Bakeries, feed mills and mixing plants still empty paper sacks of 25 to 35 kg by hand, about one a minute for a whole shift. Their operators need a pneumatic rope manipulator: a hand-guided arm that carries the sack's weight on ropes while one person steers it from pallet to hopper.

A dealer who fits out such plants will take 60 a year and look after them. Brake wear, rope changes and bearing play must be dealt with on site, with hand tools and the arm in place.

Each station has dry compressed air at 6 to 7 bar and no electricity. The room is dusty and its ducts hang low. The site's steelwork holds the machine by the edge of a 275 mm square, 40 mm thick plate, which comes with the machine. Its underside is 1,418 mm above the floor at the first sites, and up to 400 mm higher at others. When the operator lets go, sack and arm must stay where they are.

The maker is a small steel fabricator with its own machine shop. It can pay for one simple forming tool, and two fitters build each machine.

| Target | Limit |
|---|---|
| Payload | 35 kg |
| Working circle | 0.7 to 3.0 m from the column's axis, 360° |
| Top of the sack | floor to 1.2 m; the floor also from the higher support |
| Lifting speed | 0.5 m/s |
| Height above the support's underside | 1,300 mm at most |
| Load on the steelwork, with sack | 300 kg and 3.5 kN m at most |
| Smallest sack face | 400 x 320 mm |
| Push at the head that the parked arm resists | 75 N at least |
| Rise of the head if a sack drops or spills | 200 mm at most |
| Sack still held after an air line fails | 4 s at least |

The designer's answer:

I start with the weight. A 35 kg sack and a head that I budget at 18.9 kg pull on the ropes with 53.9 x 9.81 = 529 N. At full stretch that load, an outer arm of about 49 kg centred 2.2 m out and an inner arm of about 61 kg at 0.6 m bring 1.59 + 1.06 + 0.36 = 3.0 kN m to the column. A sack a minute makes some 120,000 load cycles a year, so the joints are sized for endurance. The lift needs 1.2 m above the floor, plus 0.4 m for the higher support: 1.6 m.

**Fitting 1.6 m of lift under low ducts**

A rising lever arm is the first alternative. With 1.32 m of lever it must swing 37° each way, and loses 0.27 m of reach at both ends. An upright cylinder over the head would stand more than 1.6 m above the highest rope end, far over the height limit. So two level links, 1,680 and 1,320 mm between axes, fold about upright axes, and the lift lies inside the outer one.

A cylinder with 2:1 ropes needs 800 mm of stroke. With its own 928 mm that makes 1,728 mm, longer than the whole 1,560 mm link. At 4:1 a 450 mm stroke gives 1,800 mm of lift from a 578 mm cylinder. Bore 80 at 6 bar pushes with 5,027 x 0.6 = 3,016 N. A quarter of that, at an assumed 85% efficiency, is 641 N against the 529 N needed. Bore 63 would leave about 400 N and fail.

The rod pushes an aluminium carriage along two rails. Each rope runs from its anchor round a moving, a fixed and a second moving sheave, then over the tip. Sheave diameters of 80, 96 and 112 mm on the rope's centre keep neighbouring runs 16 mm apart. There are two 4 mm ropes, 104 mm apart, with the carriage between them. A rocker shares the load, and either rope alone can hold the head.

**Links, joints and a full circle**

The inner link is S355 tube, 120 x 80 x 4. Its section modulus is (80 x 120³ − 72 x 112³)/(6 x 120) = 51,500 mm³, so 3.0 kN m gives about 60 MPa. That is the plain tube; the fatigue of its end welds has still to be worked out before release. The outer link is a folded 3 mm channel, open below so that the whole lift drive goes in as one unit. Sheet of 5 mm would add about 9 kg, and spend 0.2 of the 0.5 kN m that the steelwork leaves me.

Both joints use a hollow spindle on two tapered roller bearings with a lock nut. At the shoulder the bearing undercut is 59.2 mm across with a 25 mm bore: 3.0 kN m over 19,700 mm³ is 152 MPa, and 290 MPa with a notch factor of 1.9. That calls for quenched and tempered 42CrMo4, which bears about 400 MPa even fully reversed. The elbow sees about 0.95 kN m and 123 MPa. Nothing drives the arm, so it would run downhill; six screws between the column's flanges set the shoulder axis upright.

A fixed stop would cost the arm its own width of travel. I hang a flap from the turning plate instead. It meets a buffered lug on the column and gives way by the lug's width, which leaves 360°. At the elbow a rubber-sleeved pin stops the link 163° either side of straight. The head then hangs 573 mm from the column's axis.

**Staying put when the hand lets go**

A brake that needs air to hold would fail with the supply, so springs close both brakes and air opens them. Each spring is compressed 25 mm at 74 N/mm, about 1,840 N. At a friction of 0.39 and a pad radius of 213 mm, the shoulder holds 2 x 0.39 x 1,840 x 0.213 = 305 N m, or 102 N at 3 m. The elbow holds 148 N m, or 112 N at 1.32 m. Opening by 1.5 mm takes 1,950 N on a 4,009 mm² ring: 4.9 bar, inside the 6 bar supply. The calipers float on two bushes, so one piston serves both pads.

The lever at the grip opens both brakes and a valve that otherwise shuts the cylinder in. How far the sack sinks on the shut-in air has to be tested. Let go at 1 m/s, the loaded arm runs on for about 0.5 m; if the dealer can't allow that, the brakes need more force.

**Holding the sack, and losing it**

Jaws need gaps between the sacks, and a pallet has none. A vacuum bell grips from above. Its lip is 352 x 282 mm and fits the smallest sack. The loaded balance pressure comes only above 0.2 bar of vacuum, when 204 x 274 mm of bell already holds over 1 kN, three times the sack's weight. A fleece between two grids keeps dust out of the ejector. Flour and feed dust can also explode: the dealer must name the rooms' zones, and brakes, hoses and plastic parts be checked for heat and static.

If a whole sack drops, the head jumps. An inertia pawl on the carriage lags and hooks into a rack whose 8 mm teeth are 32 mm apart at the head. A spilling sack starts too gently for the pawl, so an excess-flow valve limits the speed. At 0.5 m/s and 4.2 bar the cylinder takes 125 mm/s x 5,027 mm² x 5.2 = 196 l/min of free air. The valve shuts at 300, about 0.77 m/s. A cartridge in the cylinder's port shuts if its feed hose bursts. A 9.7 l reservoir on the inner link and 1.2 l on the head, each behind a check valve, feed the ejector when the supply or the coil fails. If a hose between the head's store, the valve block and the ejector burst, the shut bell alone would hold for about 1.4 s of the 4 s asked. So 10 mm steel tube in screwed fittings runs there. The valve block goes on sideways with both tubes in it, and they slide into the elbows on store and ejector.

**Hoses**

Air enters the column's side, rises through the shoulder spindle to a rotary union, passes shut-off, filter and reservoir, and runs inside the inner link. Supply and brake pilot loop over the elbow and drop through its 25 mm bore, over a plate edge rounded to 4 mm because they slide there. Two tied coils round the ropes carry supply and three pilot lines to the head.

**Making sixty a year**

At this number, laser cutting, folding, turning and milling from stock beat any casting. The one tool goes to the NBR suction skirt, which has to seal on uneven paper; it is compression moulded and parts at its ledge. Bearing seats in the two welded housings are bored after welding. Both elbow cups go in from above, so one pass bores both seats. Sheaves are turned acetal with pressed-in sealed bearings. Cylinder, valves, union, ejector, ropes and hoses are bought.

The fitters bolt up base and column, then the shoulder, and build the elbow into the inner link on the bench. The outer link follows, then the lift drive from below, ropes, the arm's hoses and the head, and last the two coils. For service, a door in the column gives on the shoulder's lock nut, and the elbow's lies under a cap. A screw through the brake cap cages the spring while pads are changed. Made-up ropes hook into slotted anchors.

**Check against the brief**

| Target | Verdict |
|---|---|
| 35 kg | met on paper, 641 N against 529; efficiency to be tested |
| 0.7 to 3.0 m, 360° | met: 0.57 to 3.0 m, 360° |
| Floor to 1.2 m | met: 1.34 m where the carriage touches its buffer; the lip could go 450 mm below the floor, which covers the higher support |
| 0.5 m/s | to be tested; the excess-flow valve allows it |
| 1,300 mm high | met: 1,176 mm at the regulator's knob |
| 300 kg, 3.5 kN m | budget 232 kg with a 35 kg sack, up to about 265 kg with the arm weights used above, and 3.0 kN m; to be weighed |
| 400 x 320 mm sack | met by the lip |
| 75 N when parked | met on paper: 84 N at the end of pad wear; friction to be tested, also with dust on the discs |
| 200 mm rise | whole sack: estimated 130 mm at worst, to be tested; light or spilling sack: missed, up to 0.7 m or to the top of the stroke |
| 4 s after a failed line | estimated 5 s with a burst coil, to be tested, and again with each small hose on the head pulled off |
| Service on site | met for ropes and bearing play; not shown for brake wear: pads are glued in, so the caliper is unscrewed and relined, and a glue that cures on site has still to be proved; new bearings need the arm down |

One of these misses can hurt someone and must be cured. A slow spill can carry the head past 200 mm without tripping any speed limit, so the catch must stop any rise that the operator's hand doesn't ask for. How it tells such a rise from one that the hand starts has still to be worked out, and its delay must be tested. The model below doesn't have this catch yet, and it must be in it before it is released.

Some weak spots stay open. The shoulder stop takes about 15 J before its collar slips, and a loaded arm at 1 m/s brings about 40 J, so the collar will sometimes need resetting, until a larger buffer takes up the whole blow. Only the coil's rising torque keeps an operator from winding the head round; a stop that doesn't twist the ropes is still to be designed. A porous sack can't be held for good without air, and must be set down while the stores last; whether the sites can work so is a question to the dealer.

design.py (build123d, millimetres) builds the pieces and their assembly, and ends with product, the parts list, where each made piece names the folder of its shop programs. Its other words: bodies: what moves as one, the first standing still; joins: how the copies of a body hold; joints: a tree, each at 0 in the pose drawn; stops: copies that meet at the end of a range; couples: gears, screws, belts and cables; followers: pushed along until they touch; springs: their two ends; cables: drawn only; order: each copy with the way it comes from, and how far; show: about six seconds of the product at work; stands: false if it is held, hung or bolted down; mounted: what a wall, door or bench holds; pushed: stays until it is moved on; bends: pressed aside as the other moves; carries: the load of its use; yearly: how many are made in a year; spec: the ratings, loads, sizes and flows of such a product; drives: what moves each axis; tools: tool points with their payload; harnesses: wires and cables with their ends, holds and runs, cut to length. Part 1 of 5:

FILE: design.py
"""Pneumatic two-rope manipulator for sacks: column, two folding links, cylinder lift and vacuum head."""
import math
from functools import cache

from build123d import *


UP, DOWN, OUT, IN, LEFT, RIGHT = (0, 0, 1), (0, 0, -1), (1, 0, 0), (-1, 0, 0), (0, 1, 0), (0, -1, 0)
SIDES = (-1, 1)

# ---- Axes and pose
INNER_L, OUTER_L = 1680, 1320
SHOULDER_A, ELBOW_A, SWIVEL_A = 59, -106.5, 58.5
STROKE, FALLS, LIFT_LEFT = 450, 4, 280
PAYLOAD_KG, AIR_BAR = 35, 6

# ---- Threads and screws
PITCH = {4: 0.7, 5: 0.8, 6: 1, 8: 1.25, 10: 1.5, 12: 1.75, 16: 2, 20: 1.5, 45: 1.5, 60: 2}
G18, G14, G38, G12 = 9.73, 13.16, 16.66, 20.96  # ISO 228 pipe threads
PITCH |= {G18: 0.907, G14: 1.337, G38: 1.337, G12: 1.814}
CLEAR = {4: 4.5, 5: 5.5, 6: 6.6, 8: 9, 10: 11, 12: 13.5, 16: 17.5}
CAP_HEAD = {4: (7, 3), 5: (8.5, 4), 6: (10, 5), 8: (13, 6), 10: (16, 8), 12: (18, 10)}  # diameter, key
BUTTON_HEAD = {5: (9.5, 2.75, 3), 6: (10.5, 3.3, 4), 8: (14, 4.4, 5)}  # diameter, height, key
SUNK_HEAD = {10: 22.4}
HEXAGON = {5: (8, 3.5, 4.7), 6: (10, 4, 5.2), 8: (13, 5.3, 6.8), 10: (16, 6.4, 8.4), 12: (18, 7.5, 10.8), 16: (24, 10, 14.8), 20: (30, 12.5, 10)}  # flats, head, nut
WASHER = {8: (8.4, 16, 1.6), 12: (13, 24, 2.5), 16: (17, 30, 3)}
STUB = {5: 4, G18: 6, G14: 8, G38: 9, G12: 10, 20: 24}  # thread lengths of fittings
FITTING_BORE, SOCKET_DEPTH = 7.5, 20
CUP_FIT = 0.03  # the cups of the tapered bearings are pressed; the cones turn with the load, and slide on their spindles
DOWEL_HOLE = {6: 5.98, 10: 9.98, 12: 11.97}  # P7, for pins of m6
TAB_WAY, TAB_DEPTH = {60: 8, 45: 6}, 3.5  # keyways of the DIN 5406 tab washers
RIVET_NUT = {6: (9, 16), 8: (11, 17)}  # hole, length
CLINCH_HOLE, GROMMET_HOLE = 6.4, 20

# ---- Base and column
BASE_Z, BASE_A = 1418, 50
SUPPORT_W, SUPPORT_T, SUPPORT_HOLE, BASE_W, BASE_T, BASE_HOLE, BASE_BOLT = 275, 40, 200, 300, 20, 120, 113
FLANGE_D, FLANGE_T, FOOT_T, FLANGE_BORE, FLANGE_PCD, FLANGE_A = 280, 20, 25, 142, 245, 11
COLUMN_D, COLUMN_WALL, COLUMN_L = 194, 5, 645
FOOT_Z = BASE_Z + SUPPORT_T + BASE_T
COLUMN_Z = FOOT_Z + FOOT_T
TOP_Z = COLUMN_Z + COLUMN_L
INLET_H, INLET_A = 184, -25
WINDOW_H, WINDOW_L, WINDOW_W = 522, 150, 100  # a hand hole opposite the inlet, to the shoulder's lid and lock nut
DOOR_L, DOOR_A, DOOR_T, DOOR_SCREWS = 180, 84, 2, [(a, z) for a in (-36, 36) for z in (-60, 60)]  # its cover; screws by angle and height

BIG = (60, 95, 23, 17.5, 1.5)  # bearing 32012: bore, outside, width, cup, corner of the bore
# 3.0 kN m bend the spindle by 150 MPa in its undercut, at a notch factor of 1.9: in 42CrMo4 +QT that is half of what it bears for good.
UNDERCUT_1, STEP_R = (2.5, 0.4, 0.3), 3  # DIN 509 F: radius, depth in the seat, depth in the shoulder
HOUSING_Z, HOUSING_D, HOUSING_L, SPIGOT_D, RIM_D, RIM_T, RIM_PCD = TOP_Z - 26, 160, 205, 140, 204, 14, 183
SEATS_1 = (HOUSING_Z + 43, HOUSING_Z + 170)  # the shoulders that the cups sit on
DISC_T, DISC_1_D, DISC_1_BORE, DISC_1_Z = 6, 460, 130, HOUSING_Z + 199
LID_T, LID_PCD = 6, 118
NIPPLE_1_A, NIPPLE_1_Z = 150, SEATS_1[1] - 10  # grease goes in just under the upper bearing
SPINDLE_BORE, SPINDLE_1_Z, SPINDLE_1_PCD = 25, HOUSING_Z + 4, 102
PLATE_T, PLATE_R, TONGUE_L, TONGUE_W = 25, 110, 300, 116
LINK_Z, LINK_H, LINK_W, LINK_WALL, LINK_R, LINK_X = 2380, 120, 80, 4, 8, 72
PLATE_Z, LINK_TOP = LINK_Z - PLATE_T, LINK_Z + LINK_H
GUSSET_X, GUSSET_KNEE, GUSSET_T = (-60, 140), 56, 8  # two gussets take the link's 2.7 kN m over the spindle's screws, at 45 MPa
PIPE_D, PIPE_BORE, PIPE_Z, PIPE_L, PIPE_NECK, PIPE_THREAD = 18, 8, HOUSING_Z - 8, 254, 12, 10
SOCKET_Z, SOCKET_FLATS, SOCKET_L = PIPE_Z + PIPE_THREAD, 19, 30
UNION_A, UNION_SCREW, UNION_PORT = 172, 33, (32, 0, 68)

# ---- Stop collar and swinging flap: the flap gives way by the width of the lug, so the arm turns a full circle
# It is sized for 250 N at full reach, 750 N m; at about that torque the collar slips on the housing.
# Before that the lug's buffer gives 13 mm, and with flap and lug takes up 15 J.
COLLAR_Z, COLLAR_T, COLLAR_GAP, COLLAR_R, COLLAR_A, SLIT = 2206, 5, 30, 95, -80, 14
POST_W, POST_X, EAR_X = 18, 101, 113
LUG_A, LUG_R, LUG_W, LUG_NECK, LUG_BLOCK = 135, 312, 20, 228, (145, 205)
LUG_BUFFER_D, LUG_PIN_D = 56, 10
FLAP_A, FLAP_W, FLAP_T, FLAP_UP, FLAP_DOWN, FLAP_SWING = -93.5, 28, 10, 52, 148, 29
BRACKET_R, BRACKET_T, BRACKET_W, BRACKET_DOWN, BRACKET_SCREWS = 250, 12, 104, 80, [(84, -32), (84, 32)]
PIVOT_H, PIVOT_D, FLAP_PLAY, LIMIT_H, LIMIT_D = -60, 16, 0.5, 30, 12
PIVOT_CLIP, FLAP_R = FLAP_T + 2 * FLAP_PLAY, BRACKET_R - FLAP_PLAY - FLAP_T / 2
LIMIT_Y = round(((FLAP_W + LIMIT_D) / 2 + LIMIT_H * math.sin(math.radians(FLAP_SWING))) / math.cos(math.radians(FLAP_SWING)), 2)

# ---- Brake caliper of both joints, spring applied and air released
# 1,840 N on both pads, at a friction of 0.39, gives 305 N m at the shoulder and 148 N m at the elbow: the loaded arm stops from 1 m/s in 0.5 m.
PAD_D, PAD_T, PAD_IN, PAD_SEAT = 30, 6, 17, 2
BRAKE_LIFT, WEAR = 1.5, 4.5  # the piston's travel away from new pads, and after them as they wear: 2 mm off each still leaves 1,550 N
CARRIER_H, CARRIER_T, CARRIER_X, CARRIER_W, FORK_W, FORK_END = 18, 10, 68, 112, 160, 14
CALIPER_H, CALIPER_T, CALIPER_W = 5, 10, 90
DROP, BUSH_D, BUSH_L, BUSH_Y = 0.5, 16, 16.5, 66  # released, the caliper drops onto the heads of its two bushes, and both pads run clear
BARREL_H, BARREL_D, BARREL_L, BARREL_BORE, BARREL_PCD = CALIPER_H + CALIPER_T, 102, 33, 80, 91
FLOOR_T, GLAND_D, PLUNGER_D, PORT_H, BRAKE_CAP_T = 4, 44, 36, 9.5, 8
SPRING_H, SPRING_D, SPRING_WIRE, SPRING_L, SPRING_FREE = 30, 55, 7, 45, 70  # 74 N/mm; 4.9 bar lifts it fully
JAW_SCREWS, JAW_DOWN, JAW_NOSE, JAW_THROAT, JAW_W = [(34, -14), (34, 14)], 24, -20, 22, 50
SEAL_GROOVES = [(32.7, PLUNGER_D, 11.5, 14.3), (75, BARREL_BORE, 35.5, 39.5)]  # O-rings 32 x 2 and 74 x 3
EXHAUST_INLET = (14, 0, 18)
CALIPER_1_A, CARRIER_1_SCREWS = 40, [(80, -44), (80, 44)]
CALIPER_2_A, CARRIER_2_SCREWS = -59, [(-84, -20), (-84, 20)]

# ---- Elbow
SMALL, UNDERCUT_2 = (45, 75, 20, 15.5, 1), (1.6, 0.3, 0.2)  # bearing 32009; DIN 509 F
HUB_D, HUB_SPIGOT, HUB_Z = 100, 90, LINK_Z - CARRIER_T
SEATS_2 = (LINK_Z + 24, LINK_Z + 82)
DISC_2_D, DISC_2_BORE, DISC_2_Z = 240, 70, HUB_Z - CARRIER_H - DISC_T
SPINDLE_2_PCD, PILOT_D, DUST_CAP_T, DUST_CAP_PCD = 92, 56, 8, 87
LOW_SEAL, TOP_SEAL, HUB_RELIEF = (55, 72, 8), (35, 47, 7), 75.6
NIPPLE_A, NIPPLE_H = 45, 106
STOP_X, STOP_BOLT_Y, STOP_L, BUFFER_D, BAR_T, STRAP_T = 1400, 46, 75, 36, 15, 10
SLEEVE_L = STOP_L - 8  # clear of the pin's weld
HOSE_HOLE_X, TEE_X, TEE_H = INNER_L - 125, INNER_L - 185, 36
BRAKE_HOLES = [(1345, 1, 53), (170, -1, 75)]  # x, side and height at which the shoulder brake's hose enters and leaves the inner link
HAND_HOLE_D, HAND_HOLES = 50, (185, INNER_L - 110)  # on the far side, to lead the hoses out through their grommets

# ---- Air unit and reservoir on the inner link
UNIT_X, UNIT_Y, UNIT_Z, UNIT_IN, UNIT_OUT, UNIT_SCREWS = 344, -95, 2450, -118, 44, [(-43, -38), (-43, 30)]
RISER_L, BRASS_REACH = 60, 26
TANK_X, TANK_Z, TANK_D, TANK_L, TANK_OFF, TANK_SCREWS = 925, 2478, 140, 700, 75, [(-220, -80), (220, -80)]
CHECK_L, ALARM_AT, DRAIN_AT = 45, (-280, TANK_D / 2 + 6, 0), (-280, 0, -TANK_D / 2 - 6)

# ---- Outer link
TOP_2, CHANNEL_W, CHANNEL_H, CHANNEL_T, TAIL_X, NOSE_X = 2315, 130, 135, 3, -228, 1303
SADDLE_X, SADDLE_T, SADDLE_H = (-70, 145), 5, 106
BACKING_W, BACKING_T = 116, 10  # the link's web is clamped between saddle and backing plate
HOSE_EDGE_R = 4  # the hoses from the spindle slide over the backing plate's mouth
SADDLE_BOLTS = [(x, side * 45) for x in (-56, 128) for side in SIDES]
COVER_T, COVER_TOP, COVER_Z, COVER_SCREW_Z = 1.5, 2240, 2165, 2198
TIP_X, TIP_BEVEL, SLOT_X, SLOT_Z, SLOT_L, SLOT_H = 1334, 14, 1108, 2226, 84, 32
FOLD_PLAY, SHIFT = 1.2, 3  # play across the folded sheets, which the cover screws spring shut, and each way along for the bought cylinder's length
COVER_W = CHANNEL_W + FOLD_PLAY + 2 * COVER_T
PORT_HOLE, KEY_HOLE, KEY_HOLE_X = 30, 12, 200
NOSE_HOLE, NOSE_HOLE_AT = 10, (1268, 2278)  # the link hangs on its nose holes to be painted
HATCH_L, HATCH_W, HATCH_OFF, HATCH_SCREW_Y, HATCH_T = 120, 76, 112, 46, 2  # a hatch at each end of the booster
FOLD = round(180 - math.degrees(math.asin((CHANNEL_W + BUFFER_D) / 2 / (INNER_L - STOP_X))), 1)

# ---- Lift drive; heights from the cylinder's axis
AXIS_Z, ROPE_Y, ROPE_D = 2238, 52, 4
CEILING = TOP_2 - CHANNEL_T - AXIS_Z
CYLINDER_X, CYLINDER_L, CAP_W, TIE, ROD_OUT = 620, 128 + STROKE, 93, 36, 46  # ISO 15552, bore 80
BOSS_D, BOSS_L, ADAPTOR_L, ADAPTOR_TAP, BURST_SEAT, BURST_L = 45, 4, 56, (0, 11, 27), 32, 13
WALL_T, WALL_W, WALL_DOWN, WALL_SCREW_Y, TAIL_T = 20, CHANNEL_W - 2 * CHANNEL_T - FOLD_PLAY, 62, 37, 10
RAIL_X, FRONT_X, REAR_X = TAIL_X + 3 + TAIL_T, CYLINDER_X - WALL_T, CYLINDER_X + CYLINDER_L
WALL_X = (RAIL_X - TAIL_T / 2, FRONT_X + WALL_T / 2, REAR_X + WALL_T / 2)
SMALL_PITCH, MID_PITCH, LARGE_PITCH, SHEAVE_W, SHEAVE_RIM, GROOVE_R = 80, 96, 112, 12, 4, 2.25
FIXED_X, FIXED_H = 536, (SMALL_PITCH - MID_PITCH) / 2
TIP_SHEAVE_X, TIP_H = OUTER_L - MID_PITCH / 2, (LARGE_PITCH - MID_PITCH) / 2
ANCHOR_X, ANCHOR_H, ANCHOR_D, GATE = 468, -SMALL_PITCH / 2, 20, 6
KEEPER_GAP, KEEPER_D, KEEPER_A, KEEPER_H, KEEPER_SCREW_Y = 8, 6, 20, -5, 10
SHORT_KEEPER_X = FIXED_X + MID_PITCH / 2 + KEEPER_GAP
CHEEK_X, CHEEK_Y, CHEEK_T, CHEEK_TOP, CHEEK_DOWN, CHEEK_SCREWS = 448, 29, 15, 18, 56, (-18, 8)
KEY_WAY = (105, 30)
RAIL_Y, RAIL_W, RAIL_H, ROLLER_D = 22.5, 10, 20, 32
AXLE_D, JOURNAL_D, BEARING_W, STOP_SEAT = 16, 12, 8, 3
SHEAVE_SEAT, SHEAVE_BARB = 27.91, 27.3  # a 6001 is pressed in past the barb
BLOCK_W, CARRIAGE_H, CARRIAGE_L, SMALL_X, LARGE_X, ROD_THREAD_L = 30, 40, 324, -139, -251, 33
TIP_BLOCK_H, TIP_BLOCK_SCREWS, TIP_SCREW_SEAT, TIP_COVER_SCREWS = 60, (-18, 18), 13, (-20, 4)
EXTENDED = STROKE - LIFT_LEFT / FALLS
CARRIAGE_X = CYLINDER_X - ROD_OUT - EXTENDED - HEXAGON[20][2]
BOOSTER_X, BOOSTER_L, BOOSTER_Y, BOOSTER_SCREWS = 400, 90, (-40, 30), [(-15, -31), (15, 17)]
OVERSPEED_L = 36  # it also stands the blocking valve off, so that this turns clear of the booster's bosses
TIED_OFF, TIED_A = 5.5, 50  # where a tied hose touches the cylinder's tie rod
CLIPS_AT, CLIP_EYE = [(378, 37), (156, 20), (156, 0)], {6: (16, 0, -17), 12: (16, 0, -23)}  # they keep the hoses off the carriage

# ---- Inertia catch; heights from the cylinder's axis
# A lost sack of 25 to 35 kg starts the head upward at 0.9 g or more. From about 0.6 g the pawl's weight lags, and its hook stops the carriage in the rack.
# It falls clear again when the head is pressed down.
PAWL_X, PAWL_H, PAWL_T, PAWL_PIN, PAWL_SWING, PAWL_REST, PAWL_SLOT = -94, -14, 8, 6, 7.1, (-18, 1), (-127, -39)
PAWL_OUTLINE = [(0, -3), (43, -3), (42, -7.5), (51, -1.5), (46, 4), (8, 4), (8, 32), (-29, 32), (-29, 4), (0, 4)]
RACK_TOP, RACK_DOWN, RACK_FROM, TEETH, TOOTH_PITCH, TOOTH_H, UNDERCUT, RACK_SCREWS = -23, 59, 50, 59, 8, 4, 20, (-35, -51)

# ---- Rope guide under the tip: the head is dragged by its ropes, which lean on two bell-mouthed bushes
GUIDE_X, GUIDE_Z, GUIDE_W, GUIDE_T, GUIDE_SCREWS = 1270, 2156, 60, 4, (1292, 1310)
EYE_D, EYE_BORE, EYE_RIM, EYE_L, FLARE_R, FLARE_A = 20, 10, 30, 22, 40, 35

# ---- Coil blocks: one supply bore and three pilot bores, with fittings on both faces; each line has the same bore in both blocks
# A spanner's jaws have 33 mm round the supply port, and 11.5 round each pilot port.
COIL_BLOCK, COIL_BLOCK_SCREWS, COIL_BLOCK_SEAT = (50, 30, 104), (83, 97), 40
SUPPLY_PORT, PILOT_PORTS = (33, 16), {"balance": (27, 54), "brake": (44, 54), "load": (10, 54)}
COIL_NUT_L, PILOT_NUT_L, BREAKOUT = 34, 18, 50
TIP_BLOCK_Z, HEAD_BLOCK_Z = 2100, 1390

# ---- Hose coil: height of the pair at each half turn
COIL_R, COIL_D, COIL_A, HUNG_TURN = 152, 20, 36, 0.6
COIL_Z = (2196, 2125, 2022, 1940, 1868, 1812, 1758, 1716, 1680, 1654, 1630, 1607, 1584, 1561, 1538, 1515)
COIL_OFF, COIL_SAG = 8, 4  # the coil hangs aside, and its closed turns slump by so much each
OPEN_TURNS = (0.47, 0.28, 0.17)  # the share of the lift that each open turn takes up
# The pair's tails, about the hanger's axis: a wide bow out of the tip's block, and one falling turn into the head's
TIP_TAIL = [(-50, 130, 2150), (10, 165, 2180), (75, 140, 2205), (120, 70, 2205)]
HEAD_TAIL = [(-105, 0, 1525), (-35, 60, 1535), (45, 50, 1545), (90, -20, 1540), (75, -110, 1505), (5, -170, 1470), (-75, -145, 1435)]

ROCKER_Z, ROCKER_L, ROCKER_W, ROCKER_H, ROCKER_BORE, ROCK = 1622, 130, 35, 25, 23, 8.5
# The swivel has no stop, so it passes only its bearings' friction to the ropes. The coil takes up the turn, a sixteenth of its diameter
# for half a turn of the head, and springs the head back when it is let go.
SWIVEL_D, SHANK_D, SWIVEL_H, SWIVEL_PCD, SWIVEL_SEAT = 20, 19, 42, 72, 11
RING_BORE, RING_WIRE, RING_H, EYE_BOLT_L = 20, 8, 18, 40  # the eye of DIN 580 M8
THIMBLE_W, THIMBLE_D, THIMBLE_A, FERRULE_D, FERRULE_L = 13, 6, 20, 10, 18  # DIN 6899 thimble, EN 13411-3 ferrule
THIMBLE_Z = ROCKER_Z + ROCKER_H / 2 + RING_H + (RING_BORE + THIMBLE_W) / 2

# ---- Head; the operator stands at -x
LIP_Z, LIP_FLARE, SKIRT_T, SKIRT_H, BAND_W = 1068, 36, 3, 62, 10
BELL_X, BELL_Y, BELL_R, BELL_T, BELL_Z, BELL_H, DECK_T = 210, 280, 60, 3, 1110, 89, 6
DECK_Z = BELL_Z + BELL_H + DECK_T
GRID_POSTS, GRID_DOWN, GRID_T = [(x, y) for x in (-55, 55) for y in (-120, 0, 120)], 90, 4
FLEECE_T, FLEECE_GAP, BACKING_GRID_T = 5, 4.2, 3  # the fleece is squeezed between two grids
FRAME_W, FRAME_L, FRAME_H, FRAME_T, FRAME_SCREWS = 152, 160, 166, 3, [(x, y) for x in (-93, 93) for y in (-55, 55)]
FRAME_TOP = DECK_Z + FRAME_H
ARM_T, ARM_W, UPRIGHT_X, UPRIGHT_TOP, CONTROL_Y, CONTROL_Z = 6, 110, -146, 1500, 35, 1480
GRIP_BUTTON_Y = 68  # on an ear beside the flow regulator
TUBE_D, TUBE_WALL, TUBE_R, BAR_X, BAR_Z, BAR_HALF = 26, 2, 55, -165, 1428, 90
GRIP_WAY, GRIP_FROM, GRIP_L, GRIP_D = Vector(-0.3, 0.56, -0.77).normalized(), 68, 152, 34
CLAMP_Y, CLAMP_W, CLAMP_H, CLAMP_SCREW = 32, 20, 56, 20
EJECTOR_AT, EJECTOR_D, EJECTOR_H, EJECTOR_STUB = (-36, -98), 64, 150, 17
GAUGE_AT, SENSE_AT, BLOW_AT = (-52, 98), (28, -56), (12, -100)
DIP_D, DIP_BORE, DIP_HEAD_D, DIP_HEAD_H = 14, 8.8, 17, 10  # selector and gauge read the vacuum under the fleece
STORE_AT, STORE_D, STORE_L, STORE_H, STORE_SCREWS = (24, 70), 90, 220, 50, [(-56, -50), (-56, 50)]  # behind the frame's window
VALVES_Z, VALVES_T, VALVES_H, VALVE_SCREWS = 1228, 60, 148, [(-60, 20), (10, 120)]
PROVING_TOP, PROVING_SCREWS = VALVES_H + 18, [(26, -26), (26, -60)]
AIR_TUBE_D, AIR_TUBE_BORE, AIR_TUBE_R = 10, 8, 25  # steel tube from the store to the valve block and on to the ejector
TUBE_CENTRE, TUBE_REACH, TUBE_SEAT = 18, 30, 15  # its screwed fittings: height of an elbow's centre, length to the mouth, depth of the socket
SACK_ROWS = [(0, -143, 172, -235, 180, 70), (-45, -148, 184, -254, 180, 60), (-120, -150, 205, -262, 145, 45),
             (-170, -146, 212, -258, 55, 40), (-225, -105, 150, -246, -30, 60), (-262, -25, 65, -222, -130, 35)]  # z, x, x, y, y, corner


# ---------------------------------------------------------------- features
def polar(r, angle):
    return r * math.cos(math.radians(angle)), r * math.sin(math.radians(angle))


def circle_of(pcd, count, start=0):
    return [polar(pcd / 2, start + k * 360 / count) for k in range(count)]


def turned_by(points, angle):
    return [tuple(Vector(*p).rotate(Axis.Z, angle))[:2] for p in points]


def block(x, y, z, mode=Mode.ADD):
    with Locations((x[0], y[0], z[0])):
        Box(x[1] - x[0], y[1] - y[0], z[1] - z[0], align=Align.MIN, mode=mode)


def rod(d, at, way, length, mode=Mode.ADD):
    with Locations(Plane(at, z_dir=way)):
        Cylinder(d / 2, length, align=(Align.CENTER, Align.CENTER, Align.MIN), mode=mode)


def hole(d, at, way, depth):
    rod(d, at, way, depth, Mode.SUBTRACT)


def holes(d, points, top, depth=None):
    for x, y in points:
        hole(d, (x, y, top), DOWN, depth or top)


def slot(d, play, at, way, depth):
    """A hole drawn out by the play each way along X."""
    with BuildSketch(Plane(at, x_dir=OUT, z_dir=way), mode=Mode.PRIVATE) as oval:
        SlotOverall(d + 2 * play, d) if play else Circle(d / 2)
    extrude(oval.sketch, depth, dir=way, mode=Mode.SUBTRACT)


def tap_drill(d):
    return round((d - PITCH[d]) * 10 + 0.01) / 10


def blind_thread(d, at, way, depth):
    hole(d, at, way, depth)
    hole(tap_drill(d), at, way, depth + 3 * PITCH[d])


def counterbore(d, at, way, length):
    hole(CLEAR[d], at, way, length)
    hole(CAP_HEAD[d][0] + 2, at, way, d + 0.5)


def hexagon(flats, at, way, length, mode=Mode.ADD):
    with BuildSketch(Plane(at, z_dir=way), mode=Mode.PRIVATE) as six:
        RegularPolygon(flats / 2, 6, major_radius=False)
    extrude(six.sketch, length, dir=way, mode=mode)


def tab_way(d, end, washer):
    """Keyway in a spindle's thread, from its end to the tab washer."""
    floor = d / 2 - TAB_DEPTH
    block((-TAB_WAY[d] / 2, TAB_WAY[d] / 2), (floor, d), sorted((end, washer)), Mode.SUBTRACT)
    hole(TAB_WAY[d], (0, floor, washer), LEFT, 2 * TAB_DEPTH)


def outside(start, *steps, edge=0.5):
    """A stepped shaft about Z from (diameter, end) pairs, with its edges chamfered."""
    points = [(0, start)]
    for k, (d, end) in enumerate(steps):
        before, after = (steps[k - 1][0] if k else 0), (steps[k + 1][0] if k + 1 < len(steps) else 0)
        points += [(d / 2 - edge, start), (d / 2, start + edge)] if d > before else [(d / 2, start)]
        points += [(d / 2, end - edge), (d / 2 - edge, end)] if d > after else [(d / 2, end)]
        start = end
    spun(points + [(0, start)])


def inside(start, *steps, edge=0.5):
    """A stepped bore about Z, with a lead-in at each mouth."""
    points = [(0, start)]
    for k, (d, end) in enumerate(steps):
        before, after = (steps[k - 1][0] if k else math.inf), (steps[k + 1][0] if k + 1 < len(steps) else math.inf)
        points += [(d / 2 + edge, start), (d / 2, start + edge)] if d < before else [(d / 2, start)]
        points += [(d / 2, end - edge), (d / 2 + edge, end)] if d < after else [(d / 2, end)]
        start = end
    spun(points + [(0, start)], Mode.SUBTRACT)


def undercut_line(d, z, way, size):
    """DIN 509 F between a seat and its shoulder at z, as (radius, height): the arc's centre, its two ends, and its run-outs on seat and shoulder. The seat lies toward way."""
    r, in_seat, in_shoulder = size
    centre = Vector(d / 2 - in_seat + r, r - in_shoulder)
    a, b = centre + Vector(polar(r, 180 - 15)), centre + Vector(polar(r, 270 + 8))
    outs = [a + Vector(1, 1 / math.tan(math.radians(15))) * (d / 2 - a.X), b - Vector(1 / math.tan(math.radians(8)), 1) * b.Y]
    return [(p.X, z + way * p.Y) for p in (centre, a, b, *outs)]


def undercut(d, z, way, size):
    centre, a, b, on_seat, on_shoulder = undercut_line(d, z, way, size)
    ring(d, 2 * centre[0], z, centre[1])
    with BuildSketch(Plane.XZ, mode=Mode.PRIVATE) as relief:
        with BuildLine():
            Polyline(b, on_shoulder, (on_shoulder[0], on_seat[1]), on_seat, a)
            RadiusArc(a, b, -way * size[0])
        make_face()
    revolve(relief.sketch, Axis.Z, mode=Mode.SUBTRACT)


def root_edge(shaft, d, z):
    """The inside corner where a diameter meets the shoulder at z."""
    return shaft.edges().filter_by(GeomType.CIRCLE).sort_by_distance((d / 2, 0, z))[0]


def spun(points, mode=Mode.ADD):
    revolve(Face(Wire.make_polygon([(r, 0, z) for r, z in points])), Axis.Z, mode=mode)


def ring(bore, d, z0, z1, mode=Mode.ADD):
    spun([(bore / 2, z0), (d / 2, z0), (d / 2, z1), (bore / 2, z1)], mode)


def folded(plane, middle, t, r, length):
    """Sheet of thickness t along a middle line on the plane, bent at radius r, drawn out along the plane's normal."""
    points = [Vector(*p) for p in middle]
    ways = [(b - a).normalized() for a, b in zip(points, points[1:])]
    normals = [Vector(-w.Y, w.X) for w in ways]
    mitres = [normals[0], *[(a + b) / (1 + a.dot(b)) for a, b in zip(normals, normals[1:])], normals[-1]]
    skins = [[p + m * (side * t / 2) for p, m in zip(points, mitres)] for side in SIDES]
    section = Face(Wire.make_polygon(skins[0] + skins[1][::-1]))
    for k, (a, b) in enumerate(zip(ways, ways[1:]), 1):
        for side, skin in zip(SIDES, skins):
            corner = section.vertices().sort_by_distance(skin[k])[0]
            section = section.fillet_2d(r if side * a.cross(b).Z > 0 else r + t, [corner])
    extrude(plane * section, length, dir=plane.z_dir)


def disc(d, bore, t):
    rod(d, (0, 0, 0), UP, t)
    hole(bore, (0, 0, 0), UP, t)


# ---------------------------------------------------------------- base and column
BASE_BOLTS = [(x * BASE_BOLT, y * BASE_BOLT) for x in SIDES for y in SIDES]
FLANGE_BOLTS, LEVEL_SCREWS = circle_of(FLANGE_PCD, 6), circle_of(FLANGE_PCD, 6, 30)
TOOLING_HOLES = circle_of(150, 4)  # hold the flange on the mill


def make_support_plate():
    with BuildPart() as plate:
        with BuildSketch():
            RectangleRounded(SUPPORT_W, SUPPORT_W, 20)
            Circle(SUPPORT_HOLE / 2, mode=Mode.SUBTRACT)
        extrude(amount=SUPPORT_T)
        holes(CLEAR[16], BASE_BOLTS, SUPPORT_T)
    return plate.part


def make_base_plate():
    with BuildPart() as plate:
        with BuildSketch():
            RectangleRounded(BASE_W, BASE_W, 15)
            Circle(BASE_HOLE / 2, mode=Mode.SUBTRACT)
        extrude(amount=BASE_T)
        holes(CLEAR[16], BASE_BOLTS, BASE_T)
        holes(12, FLANGE_BOLTS, BASE_T)
    return plate.part


def make_foot_flange():
    with BuildPart() as flange:
        disc(FLANGE_D, BASE_HOLE, FOOT_T)
        holes(CLEAR[6], TOOLING_HOLES, FOOT_T)
        for x, y in FLANGE_BOLTS:
            counterbore(12, (x, y, FOOT_T), DOWN, FOOT_T)
    return flange.part


def make_column_tube():
    with BuildPart() as tube:
        disc(COLUMN_D, COLUMN_D - 2 * COLUMN_WALL, COLUMN_L)
        hole(20, (COLUMN_D / 2, 0, INLET_H), IN, 3 * COLUMN_WALL)  # M20 x 1.5 for the air inlet's bulkhead fitting
        with BuildSketch(Plane.YZ):
            with Locations((0, WINDOW_H)):
                SlotOverall(WINDOW_L, WINDOW_W, rotation=90)
        extrude(amount=-COLUMN_D, mode=Mode.SUBTRACT)
        for a, z in DOOR_SCREWS:
            hole(6, (*polar(-COLUMN_D / 2, a), WINDOW_H + z), polar(1, a), 2 * COLUMN_WALL)
    return tube.part


def make_column_door():
    with BuildPart() as door:
        with BuildSketch(Plane.XZ.rotated((0, 0, -DOOR_A / 2))):
            with Locations((COLUMN_D / 2, 0)):
                Rectangle(DOOR_T, DOOR_L, align=(Align.MIN, Align.CENTER))
        revolve(axis=Axis.Z, revolution_arc=DOOR_A)
        for a, z in DOOR_SCREWS:
            hole(CLEAR[6], (0, 0, z), polar(1, a), COLUMN_D)
    return door.part


def make_top_flange():
    with BuildPart() as flange:
        disc(FLANGE_D, FLANGE_BORE, FLANGE_T)
        holes(CLEAR[12], FLANGE_BOLTS, FLANGE_T)
    return flange.part


# ---------------------------------------------------------------- shoulder
DISC_1_SCREWS, LID_SCREWS, SPINDLE_1_SCREWS = circle_of(RIM_PCD, 6), circle_of(LID_PCD, 4), [polar(SPINDLE_1_PCD / 2, end + a) for end in (0, 180) for a in (-30, 0, 30)]
UNION_SCREWS = circle_of(2 * UNION_SCREW, 2, 90)


def make_housing_flange():
    with BuildPart() as flange:
        disc(FLANGE_D, SPIGOT_D + 0.4, FLANGE_T)
        holes(CLEAR[12], FLANGE_BOLTS, FLANGE_T)
        holes(10, LEVEL_SCREWS, FLANGE_T)
    return flange.part


def make_shoulder_housing():
    rim = DISC_1_Z - HOUSING_Z
    with BuildPart() as housing:
        outside(0, (SPIGOT_D, TOP_Z + 2 * FLANGE_T - HOUSING_Z), (HOUSING_D, rim - RIM_T), (RIM_D, rim), (DISC_1_BORE - 0.4, HOUSING_L), edge=1)
        inside(0, (BIG[1] - CUP_FIT, SEATS_1[0] - HOUSING_Z), (86, SEATS_1[1] - HOUSING_Z), (BIG[1] - CUP_FIT, HOUSING_L), edge=1)
        holes(CLEAR[6], DISC_1_SCREWS, rim, RIM_T)
        nipple = (*polar(HOUSING_D / 2, NIPPLE_1_A), NIPPLE_1_Z - HOUSING_Z), polar(-1, NIPPLE_1_A)
        hole(6, *nipple, 10)
        hole(tap_drill(6), *nipple, HOUSING_D / 2)
        for x, y in LID_SCREWS:
            blind_thread(6, (x, y, 0), UP, 12)
    return housing.part


def make_shoulder_spindle():
    shoulder, top = SEATS_1[1] + BIG[2] - SPINDLE_1_Z, PLATE_Z - SPINDLE_1_Z
    with BuildPart() as spindle:
        outside(0, (BIG[0], shoulder), (75, top - 20), (128, top), (49.9, top + 6), edge=1)
        fillet(root_edge(spindle, 75, top - 20), STEP_R)
        undercut(BIG[0], shoulder, -1, UNDERCUT_1)
        inside(0, (SPINDLE_BORE, top + 6), edge=1)
        holes(12, SPINDLE_1_SCREWS, top, 20)
        tab_way(BIG[0], 0, SEATS_1[0] - BIG[2] - SPINDLE_1_Z)
    return spindle.part


def make_shoulder_disc():
    with BuildPart() as brake:
        disc(DISC_1_D, DISC_1_BORE, DISC_T)
        holes(6, DISC_1_SCREWS, DISC_T)
    return brake.part


def make_housing_lid():
    with BuildPart() as lid:
        rod(SPIGOT_D - 2, (0, 0, 0), UP, LID_T)
        hexagon(SOCKET_FLATS + 0.6, (0, 0, 0), UP, LID_T, Mode.SUBTRACT)  # keeps the feed pipe from turning, and lets it float
        holes(CLEAR[6], LID_SCREWS, LID_T)
    return lid.part


def make_feed_pipe():
    with BuildPart() as pipe:  # hangs from the union's stem inside the spindle, and lifts out with it; G1/4 at both ends
        outside(0, (G14, PIPE_NECK), (PIPE_D, PIPE_L - PIPE_NECK), (G14, PIPE_L))
        hole(PIPE_BORE, (0, 0, 0), UP, PIPE_L)
    return pipe.part


def make_turning_plate():
    with BuildPart() as plate:
        with BuildSketch():
            Circle(PLATE_R)
            with Locations((TONGUE_L / 2, 0)):
                RectangleRounded(TONGUE_L, TONGUE_W, 20)
        extrude(amount=PLATE_T)
        hole(50, (0, 0, 0), UP, PLATE_T)
        holes(CLEAR[12], SPINDLE_1_SCREWS, PLATE_T)
        holes(8, turned_by(CARRIER_1_SCREWS, CALIPER_1_A), PLATE_T)
        holes(12, turned_by(BRACKET_SCREWS, FLAP_A), PLATE_T)
        for x, y in turned_by(UNION_SCREWS, UNION_A):
            blind_thread(5, (x, y, PLATE_T), DOWN, 12)
    return plate.part


def collar_plate(lug):
    with BuildPart() as plate:
        with BuildSketch():
            Circle(COLLAR_R)
            Rectangle(2 * EAR_X, SLIT + 2 * POST_W + 10)
            if lug:
                neck = turned_by([(LUG_NECK, -LUG_W / 2), (LUG_NECK, LUG_W / 2)], LUG_A)
                Polygon(polar(COLLAR_R, LUG_A - 68), *neck, polar(COLLAR_R - 5, LUG_A + 25), align=None)
                with Locations(polar((LUG_R + LUG_NECK - LUG_W) / 2, LUG_A)):
                    RectangleRounded(LUG_R - LUG_NECK + LUG_W, LUG_W, 4, rotation=LUG_A)
            Circle(HOUSING_D / 2, mode=Mode.SUBTRACT)
            with Locations((0, SLIT / 2)):
                Rectangle(4 * EAR_X, 2 * EAR_X, align=(Align.CENTER, Align.MAX), mode=Mode.SUBTRACT)
        extrude(amount=COLLAR_T)
        holes(DOWEL_HOLE[LUG_PIN_D], [polar(FLAP_R, LUG_A)] * lug, COLLAR_T)
    return plate.part


def make_collar_lug_plate():
    return collar_plate(lug=True)


def make_collar_back_plate():
    return collar_plate(lug=False)


def make_collar_post():
    with BuildPart() as post:
        block((-POST_W / 2, POST_W / 2), (-POST_W / 2, POST_W / 2), (0, COLLAR_GAP))
        hole(CLEAR[8], (0, -POST_W / 2, COLLAR_GAP / 2), LEFT, POST_W)
    return post.part


def make_lug_block():
    with BuildPart() as spacer:
        block((0, LUG_BLOCK[1] - LUG_BLOCK[0]), (-6, 6), (0, COLLAR_GAP))
    return spacer.part


def make_lug_buffer():
    with BuildPart() as buffer:  # polyurethane, 85 Shore A
        disc(LUG_BUFFER_D, LUG_PIN_D, COLLAR_GAP - 1)
    return buffer.part


def make_stop_bracket():
    with BuildPart() as bracket:
        block((66, BRACKET_R), (-BRACKET_W / 2, BRACKET_W / 2), (0, BRACKET_T))
        holes(CLEAR[12], BRACKET_SCREWS, BRACKET_T)
    return bracket.part


def make_bracket_face():
    half = BRACKET_W / 2
    with BuildPart() as face:
        with BuildSketch():
            Polygon((half, BRACKET_T), (-half, BRACKET_T), (-half, -37), (-22, -BRACKET_DOWN), (22, -BRACKET_DOWN), (half, -37), align=None)
        extrude(amount=BRACKET_T)
        holes(PIVOT_D, [(0, PIVOT_H)], BRACKET_T)
        holes(DOWEL_HOLE[LIMIT_D], [(side * LIMIT_Y, PIVOT_H + LIMIT_H) for side in SIDES], BRACKET_T)
    return face.part


def make_stop_flap():
    with BuildPart() as flap:
        with BuildSketch():
            with Locations((0, (FLAP_UP - FLAP_DOWN) / 2)):
                RectangleRounded(FLAP_W, FLAP_UP + FLAP_DOWN, 2)
            Circle(20)
        extrude(amount=FLAP_T)
        hole(PIVOT_D + 0.1, (0, 0, 0), UP, FLAP_T)
    return flap.part


def make_flap_pivot():
    with BuildPart() as pivot:
        outside(-PIVOT_CLIP - 3.5, (PIVOT_D - 0.06, BRACKET_T), (21, BRACKET_T + 2.5))
        ring(15.2, PIVOT_D, -PIVOT_CLIP - 1.1, -PIVOT_CLIP, Mode.SUBTRACT)  # DIN 471 16
    return pivot.part


# ---------------------------------------------------------------- brake caliper
BARREL_SCREWS, BUSH_HOLES = circle_of(BARREL_PCD, 4, 45), [(0, side * BUSH_Y) for side in SIDES]
PAD_R1, PAD_R2 = DISC_1_D / 2 - PAD_IN, DISC_2_D / 2 - PAD_IN
SPRING_ROOM = SPRING_H + SPRING_L - BARREL_H - BARREL_L


def fork(pad_r, angle):
    """The mouth of a carrier, into which its caliper slides, and the holes for the bushes."""
    with Locations(polar(pad_r + BARREL_D / 2, angle)):
        SlotCenterToCenter(BARREL_D, BARREL_D + 3, rotation=angle, mode=Mode.SUBTRACT)
    with Locations(*turned_by([(pad_r + x, y) for x, y in BUSH_HOLES], angle)):
        Circle(BUSH_D / 2, mode=Mode.SUBTRACT)


def carrier_outline(root, pad_r, angle):
    half = [(root, CARRIER_W / 2), (pad_r - 2 * FORK_END, FORK_W / 2), (pad_r + FORK_END, FORK_W / 2)]
    Polygon(*turned_by([(x, -y) for x, y in half] + half[::-1], angle), align=None)


def make_shoulder_carrier():
    with BuildPart() as carrier:
        with BuildSketch() as outline:
            carrier_outline(CARRIER_X, PAD_R1, 0)
            fillet(outline.vertices(), 10)
            fork(PAD_R1, 0)
        extrude(amount=CARRIER_T)
        holes(CLEAR[8], CARRIER_1_SCREWS, CARRIER_T)
    return carrier.part


def make_elbow_carrier():
    with BuildPart() as carrier:
        with BuildSketch() as outline:
            carrier_outline(0, PAD_R2, CALIPER_2_A)
            fillet(outline.vertices(), 10)
            Circle(HUB_D / 2 + 10)
            RectangleRounded(100, LINK_W - 10, 10, align=(Align.MAX, Align.CENTER))
            Circle(HUB_SPIGOT / 2 + 0.2, mode=Mode.SUBTRACT)
            fork(PAD_R2, CALIPER_2_A)
        extrude(amount=CARRIER_T)
        holes(CLEAR[8], CARRIER_2_SCREWS, CARRIER_T)
    return carrier.part


def make_caliper_plate():
    with BuildPart() as plate:
        with BuildSketch():
            RectangleRounded(CALIPER_W, CALIPER_W, 20)
            SlotCenterToCenter(2 * BUSH_Y, 2 * FORK_END, rotation=90)
            Circle(GLAND_D / 2 + 0.25, mode=Mode.SUBTRACT)
        extrude(amount=CALIPER_T)
        holes(5, BARREL_SCREWS, CALIPER_T)
        holes(8, JAW_SCREWS + BUSH_HOLES, CALIPER_T)
    return plate.part


def make_carrier_bush():
    with BuildPart() as bush:
        outside(0, (BUSH_D - 0.12, CARRIER_H + CARRIER_T + DROP - BARREL_H), (23, BUSH_L))
        hole(CLEAR[8], (0, 0, 0), UP, BUSH_L)
    return bush.part


def make_caliper_anvil():
    seat, width = -DISC_T - PAD_T, (-JAW_W / 2, JAW_W / 2)
    with BuildPart() as anvil:
        block((JAW_NOSE, CALIPER_W / 2), width, (-JAW_DOWN, CALIPER_H))
        block((JAW_NOSE, JAW_THROAT), width, (seat + PAD_SEAT, CALIPER_H), Mode.SUBTRACT)
        hole(PAD_D + 0.4, (0, 0, seat), UP, PAD_SEAT)
        for x, y in JAW_SCREWS:
            counterbore(8, (x, y, -JAW_DOWN), UP, JAW_DOWN + CALIPER_H)
    return anvil.part


def make_brake_barrel():
    with BuildPart() as barrel:
        outside(-CALIPER_T, (GLAND_D, 0), (BARREL_D, BARREL_L))
        inside(-CALIPER_T, (PLUNGER_D, FLOOR_T), (BARREL_BORE, BARREL_L), edge=0.8)
        holes(CLEAR[5], BARREL_SCREWS, BARREL_L)
        hole(G18, (BARREL_D / 2, 0, PORT_H), IN, 15)
    return barrel.part


def make_brake_piston():
    top, shoulder = BARREL_H + BARREL_L - BRAKE_LIFT, BARREL_H + FLOOR_T + WEAR
    with BuildPart() as piston:
        outside(PAD_T - PAD_SEAT, (PLUNGER_D - 0.08, shoulder), (BARREL_BORE - 8, shoulder + 8), (BARREL_BORE - 0.12, top))
        hole(PAD_D + 0.4, (0, 0, PAD_T), DOWN, PAD_SEAT)
        hole(SPRING_D + 2, (0, 0, SPRING_H), UP, top - SPRING_H)
        blind_thread(8, (0, 0, SPRING_H), DOWN, 12)  # an M8 screw through the cap cages the spring while the caliper is built or relined
        for groove in SEAL_GROOVES:
            ring(*groove, Mode.SUBTRACT)
    return piston.part


def make_brake_cap():
    top = SPRING_ROOM + 6
    with BuildPart() as cap:
        outside(0, (BARREL_D, BRAKE_CAP_T), (SPRING_D + 11, top), edge=1)
        hole(SPRING_D + 2, (0, 0, 0), UP, SPRING_ROOM)
        hole(CLEAR[8], (0, 0, 0), UP, top)  # vents the spring's room
        holes(CLEAR[5], BARREL_SCREWS, BRAKE_CAP_T)
    return cap.part


def make_brake_spring():
    with BuildPart() as spring:
        disc(SPRING_D, SPRING_D - 2 * SPRING_WIRE, SPRING_L)
    return spring.part


# ---------------------------------------------------------------- inner link and elbow
SPINDLE_2_SCREWS, DISC_2_SCREWS = circle_of(SPINDLE_2_PCD, 6), circle_of(SPINDLE_2_PCD, 3, 30)
DUST_CAP_SCREWS = circle_of(DUST_CAP_PCD, 2, 90)
TANK_HOLE_X = TANK_X + TANK_L / 2 + 15


def make_inner_link():
    half = LINK_W / 2
    with BuildPart() as link:
        with BuildSketch(Plane.YZ.offset(LINK_X)):
            with Locations((0, LINK_H / 2)):
                RectangleRounded(LINK_W, LINK_H, LINK_R)
                RectangleRounded(LINK_W - 2 * LINK_WALL, LINK_H - 2 * LINK_WALL, LINK_R - LINK_WALL, mode=Mode.SUBTRACT)
        extrude(amount=INNER_L - 35 - LINK_X)
        hole(HUB_D, (INNER_L, 0, 0), UP, LINK_H)
        for x, z in UNIT_SCREWS:
            hole(RIVET_NUT[6][0], (UNIT_X + x, -half, UNIT_Z + z - LINK_Z), LEFT, LINK_WALL)
        for x, z in TANK_SCREWS:
            hole(RIVET_NUT[6][0], (TANK_X + x, half, TANK_Z + z - LINK_Z), RIGHT, LINK_WALL)
        for x, y in CARRIER_2_SCREWS:
            hole(RIVET_NUT[8][0], (INNER_L + x, y, 0), UP, LINK_WALL)
        hole(RIVET_NUT[6][0], (TEE_X, half, TEE_H), RIGHT, LINK_WALL)
        for x, side, z in BRAKE_HOLES + [(TANK_HOLE_X, 1, TANK_Z - LINK_Z)]:
            hole(GROMMET_HOLE, (x, side * half, z), (0, -side, 0), LINK_WALL)
        hole(GROMMET_HOLE, (HOSE_HOLE_X, 0, LINK_H), DOWN, LINK_WALL)
        for x in HAND_HOLES:
            hole(HAND_HOLE_D, (x, half, LINK_H / 2), RIGHT, LINK_WALL)
    return link.part


def make_root_cap():
    with BuildPart() as cap:
        with BuildSketch():
            RectangleRounded(LINK_W - 3, LINK_H - 3, LINK_R - 1.5)
            Rectangle(LINK_W - 3, LINK_H / 2, align=(Align.CENTER, Align.MIN))  # its foot is welded to the turning plate
        extrude(amount=LINK_WALL)
    return cap.part


def make_root_gusset():
    (back, front), top = GUSSET_X, LINK_H - LINK_R
    with BuildPart() as gusset:
        with BuildSketch():
            Polygon((back, 0), (front, 0), (front, top), (GUSSET_KNEE, top), (back, GUSSET_T), align=None)
        extrude(amount=GUSSET_T)
    return gusset.part


def make_elbow_housing():
    low, high, top, seat = SEATS_2[0] - HUB_Z, SEATS_2[1] - HUB_Z, LINK_TOP - HUB_Z, SMALL[1] - CUP_FIT
    with BuildPart() as hub:  # both cups go in from above, so their seats are bored in one pass after welding
        outside(0, (HUB_SPIGOT, CARRIER_T), (HUB_D, top))
        inside(0, (LOW_SEAL[1], low - SMALL[3]), (seat, top), edge=0.3)
        spun([(0, high + SMALL[3]), (seat / 2, high + SMALL[3]), (HUB_RELIEF / 2, high + SMALL[2]), (HUB_RELIEF / 2, top), (0, top)], Mode.SUBTRACT)
        hole(HUB_RELIEF, (0, 0, low), UP, high - low)
        hole(6, (*polar(HUB_D / 2, NIPPLE_A), CARRIER_T + NIPPLE_H), polar(-1, NIPPLE_A), 15)
        for x, y in DUST_CAP_SCREWS:
            blind_thread(5, (x, y, top), DOWN, 10)
    return hub.part


def make_cup_spacer():
    with BuildPart() as spacer:
        outside(0, (SMALL[1] - 0.2, SEATS_2[1] - SEATS_2[0]))
        inside(0, (68, SEATS_2[1] - SEATS_2[0]))
    return spacer.part


def make_elbow_spindle():
    z0 = TOP_2 + SADDLE_T
    flange, top, nose = DISC_2_Z - z0, LINK_TOP - 4 - z0, LINK_TOP + DUST_CAP_T - z0
    with BuildPart() as spindle:
        outside(-4, (PILOT_D - 0.3, 0), (116, flange), (DISC_2_BORE - 0.3, flange + DISC_T), (LOW_SEAL[0], SEATS_2[0] - SMALL[2] - z0),
                (SMALL[0], top), (TOP_SEAL[0], nose), edge=1)
        fillet(root_edge(spindle, LOW_SEAL[0], flange + DISC_T), STEP_R)
        undercut(SMALL[0], SEATS_2[0] - SMALL[2] - z0, 1, UNDERCUT_2)
        inside(-4, (SPINDLE_BORE, nose), edge=2)
        tab_way(SMALL[0], top, SEATS_2[1] + SMALL[2] - z0)
        holes(10, SPINDLE_2_SCREWS, flange)
        for x, y in DISC_2_SCREWS:
            blind_thread(8, (x, y, flange), DOWN, 13)
    return spindle.part


def make_elbow_disc():
    with BuildPart() as brake:
        disc(DISC_2_D, DISC_2_BORE, DISC_T)
        holes(CLEAR[8], DISC_2_SCREWS, DISC_T)
    return brake.part

def make_dust_cap():
    with BuildPart() as cap:
        outside(-5, (HUB_RELIEF - 0.2, 0), (HUB_D - 2, DUST_CAP_T))
        inside(-5, (69, -2), (TOP_SEAL[1] - 5, DUST_CAP_T - TOP_SEAL[2]), (TOP_SEAL[1], DUST_CAP_T), edge=0.8)
        holes(CLEAR[5], DUST_CAP_SCREWS, DUST_CAP_T)
    return cap.part


def make_stop_bar():
    with BuildPart() as bar:
        block((-15, 15), (-STOP_BOLT_Y - 12, STOP_BOLT_Y + 12), (0, BAR_T))
        holes(CLEAR[8], [(0, -STOP_BOLT_Y), (0, STOP_BOLT_Y)], BAR_T)
        hole(12, (0, 0, 0), UP, BAR_T)
    return bar.part


def make_stop_strap():
    with BuildPart() as strap:
        with BuildSketch():
            RectangleRounded(26, 2 * STOP_BOLT_Y + 24, 4)
        extrude(amount=STRAP_T)
        holes(CLEAR[8], [(0, -STOP_BOLT_Y), (0, STOP_BOLT_Y)], STRAP_T)
    return strap.part


def make_stop_pin():
    with BuildPart() as pin:
        outside(-STOP_L, (20, 0), (11.8, BAR_T - 2))  # the spigot locates it for a 5 mm fillet weld all round
    return pin.part


def make_buffer_sleeve():
    with BuildPart() as sleeve:
        disc(BUFFER_D, 20, SLEEVE_L)
    return sleeve.part


# ---------------------------------------------------------------- outer link
WALL_SCREWS = [(x, side * WALL_SCREW_Y) for x in WALL_X[1:] for side in SIDES]
TAIL_SCREWS = [(WALL_X[0], side * WALL_SCREW_Y) for side in SIDES]
TIE_RODS = [(y * TIE, z * TIE) for y in SIDES for z in SIDES]
RAIL_MID = -(ROLLER_D + RAIL_H) / 2
RAIL_SCREWS = [(side * RAIL_Y, RAIL_MID + 2) for side in SIDES] + [(0, z) for z in RACK_SCREWS]
WALL_PLAY = dict(zip(WALL_X, (SHIFT, SHIFT, 0)))  # the rear bulkhead places the lift drive, and the other two walls follow it in slots
HATCHES = [(BOOSTER_X + side * HATCH_OFF, 0) for side in SIDES]
HATCH_SCREWS = [(x, side * HATCH_SCREW_Y) for x, _ in HATCHES for side in SIDES]
CYLINDER_CAP, CYLINDER_PORT = 44, 22
PORT_X = REAR_X - CYLINDER_PORT


def make_saddle():
    y, z = (CHANNEL_W + 1.5 * FOLD_PLAY + SADDLE_T) / 2, SADDLE_T / 2
    with BuildPart() as saddle:
        folded(Plane.YZ.offset(SADDLE_X[0]), [(-y, -SADDLE_H), (-y, z), (y, z), (y, -SADDLE_H)], SADDLE_T, SADDLE_T, SADDLE_X[1] - SADDLE_X[0])
        hole(PILOT_D, (0, 0, 0), UP, SADDLE_T)
        holes(CLEAR[10], SPINDLE_2_SCREWS, SADDLE_T)
        holes(CLEAR[8], SADDLE_BOLTS, SADDLE_T)
    return saddle.part


def make_backing_plate():
    with BuildPart() as plate:
        with BuildSketch():
            with Locations((sum(SADDLE_X) / 2, 0)):
                RectangleRounded(SADDLE_X[1] - SADDLE_X[0], BACKING_W, 5)
            Circle(PILOT_D / 2, mode=Mode.SUBTRACT)
        extrude(amount=BACKING_T)
        fillet(plate.faces().sort_by(Axis.Z)[-1].inner_wires()[0].edges(), HOSE_EDGE_R)
        holes(8, SADDLE_BOLTS, BACKING_T)
        with Locations(*[(x, y, BACKING_T) for x, y in SPINDLE_2_SCREWS]):
            CounterSinkHole(CLEAR[10] / 2, SUNK_HEAD[10] / 2, counter_sink_angle=90)  # ISO 10642; the large sheaves pass under the heads
    return plate.part


def make_outer_link():
    y, z = (CHANNEL_W - CHANNEL_T) / 2, -CHANNEL_T / 2
    with BuildPart() as link:
        folded(Plane.YZ.offset(TAIL_X), [(-y, -CHANNEL_H), (-y, z), (y, z), (y, -CHANNEL_H)], CHANNEL_T, CHANNEL_T, NOSE_X - TAIL_X)
        for d, points in ((PILOT_D, [(0, 0)]), (CLEAR[10], SPINDLE_2_SCREWS), (CLEAR[8], SADDLE_BOLTS), (CLINCH_HOLE, HATCH_SCREWS),
                          (CLEAR[5], CLIPS_AT + [(BOOSTER_X + x, y) for x, y in BOOSTER_SCREWS])):
            holes(d, points, 0, CHANNEL_T)
        for d, points in ((CLEAR[8], WALL_SCREWS), (CLEAR[5], TAIL_SCREWS)):
            for x, y in points:
                slot(d, WALL_PLAY[x], (x, y, 0), DOWN, CHANNEL_T)
        for x, play in WALL_PLAY.items():
            slot(6, play, (x, -CHANNEL_W, COVER_SCREW_Z - TOP_2), LEFT, 2 * CHANNEL_W)
        for d, (x, z) in ((KEY_HOLE, (SHORT_KEEPER_X, AXIS_Z + KEEPER_H)), (KEY_HOLE, (KEY_HOLE_X, AXIS_Z + KEEPER_H)),  # the keepers come out through these
                          (KEY_HOLE, (ANCHOR_X, AXIS_Z + ANCHOR_H - GATE)), (NOSE_HOLE, NOSE_HOLE_AT)):
            hole(d, (x, -CHANNEL_W, z - TOP_2), LEFT, 2 * CHANNEL_W)
        hole(PORT_HOLE, (PORT_X, 0, AXIS_Z - TOP_2), RIGHT, CHANNEL_W)
        slot(SLOT_H, (SLOT_L - SLOT_H) / 2, (SLOT_X, 0, SLOT_Z - TOP_2), RIGHT, CHANNEL_W)
        with BuildSketch():
            with Locations(*HATCHES):
                RectangleRounded(HATCH_L, HATCH_W, 20)
        extrude(amount=-CHANNEL_T, mode=Mode.SUBTRACT)
    return link.part


def make_hatch_lid():
    with BuildPart() as lid:
        with BuildSketch():
            RectangleRounded(HATCH_L + 14, 2 * HATCH_SCREW_Y + 16, 12)
        extrude(amount=HATCH_T)
        holes(CLEAR[5], [(0, side * HATCH_SCREW_Y) for side in SIDES], HATCH_T)
    return lid.part
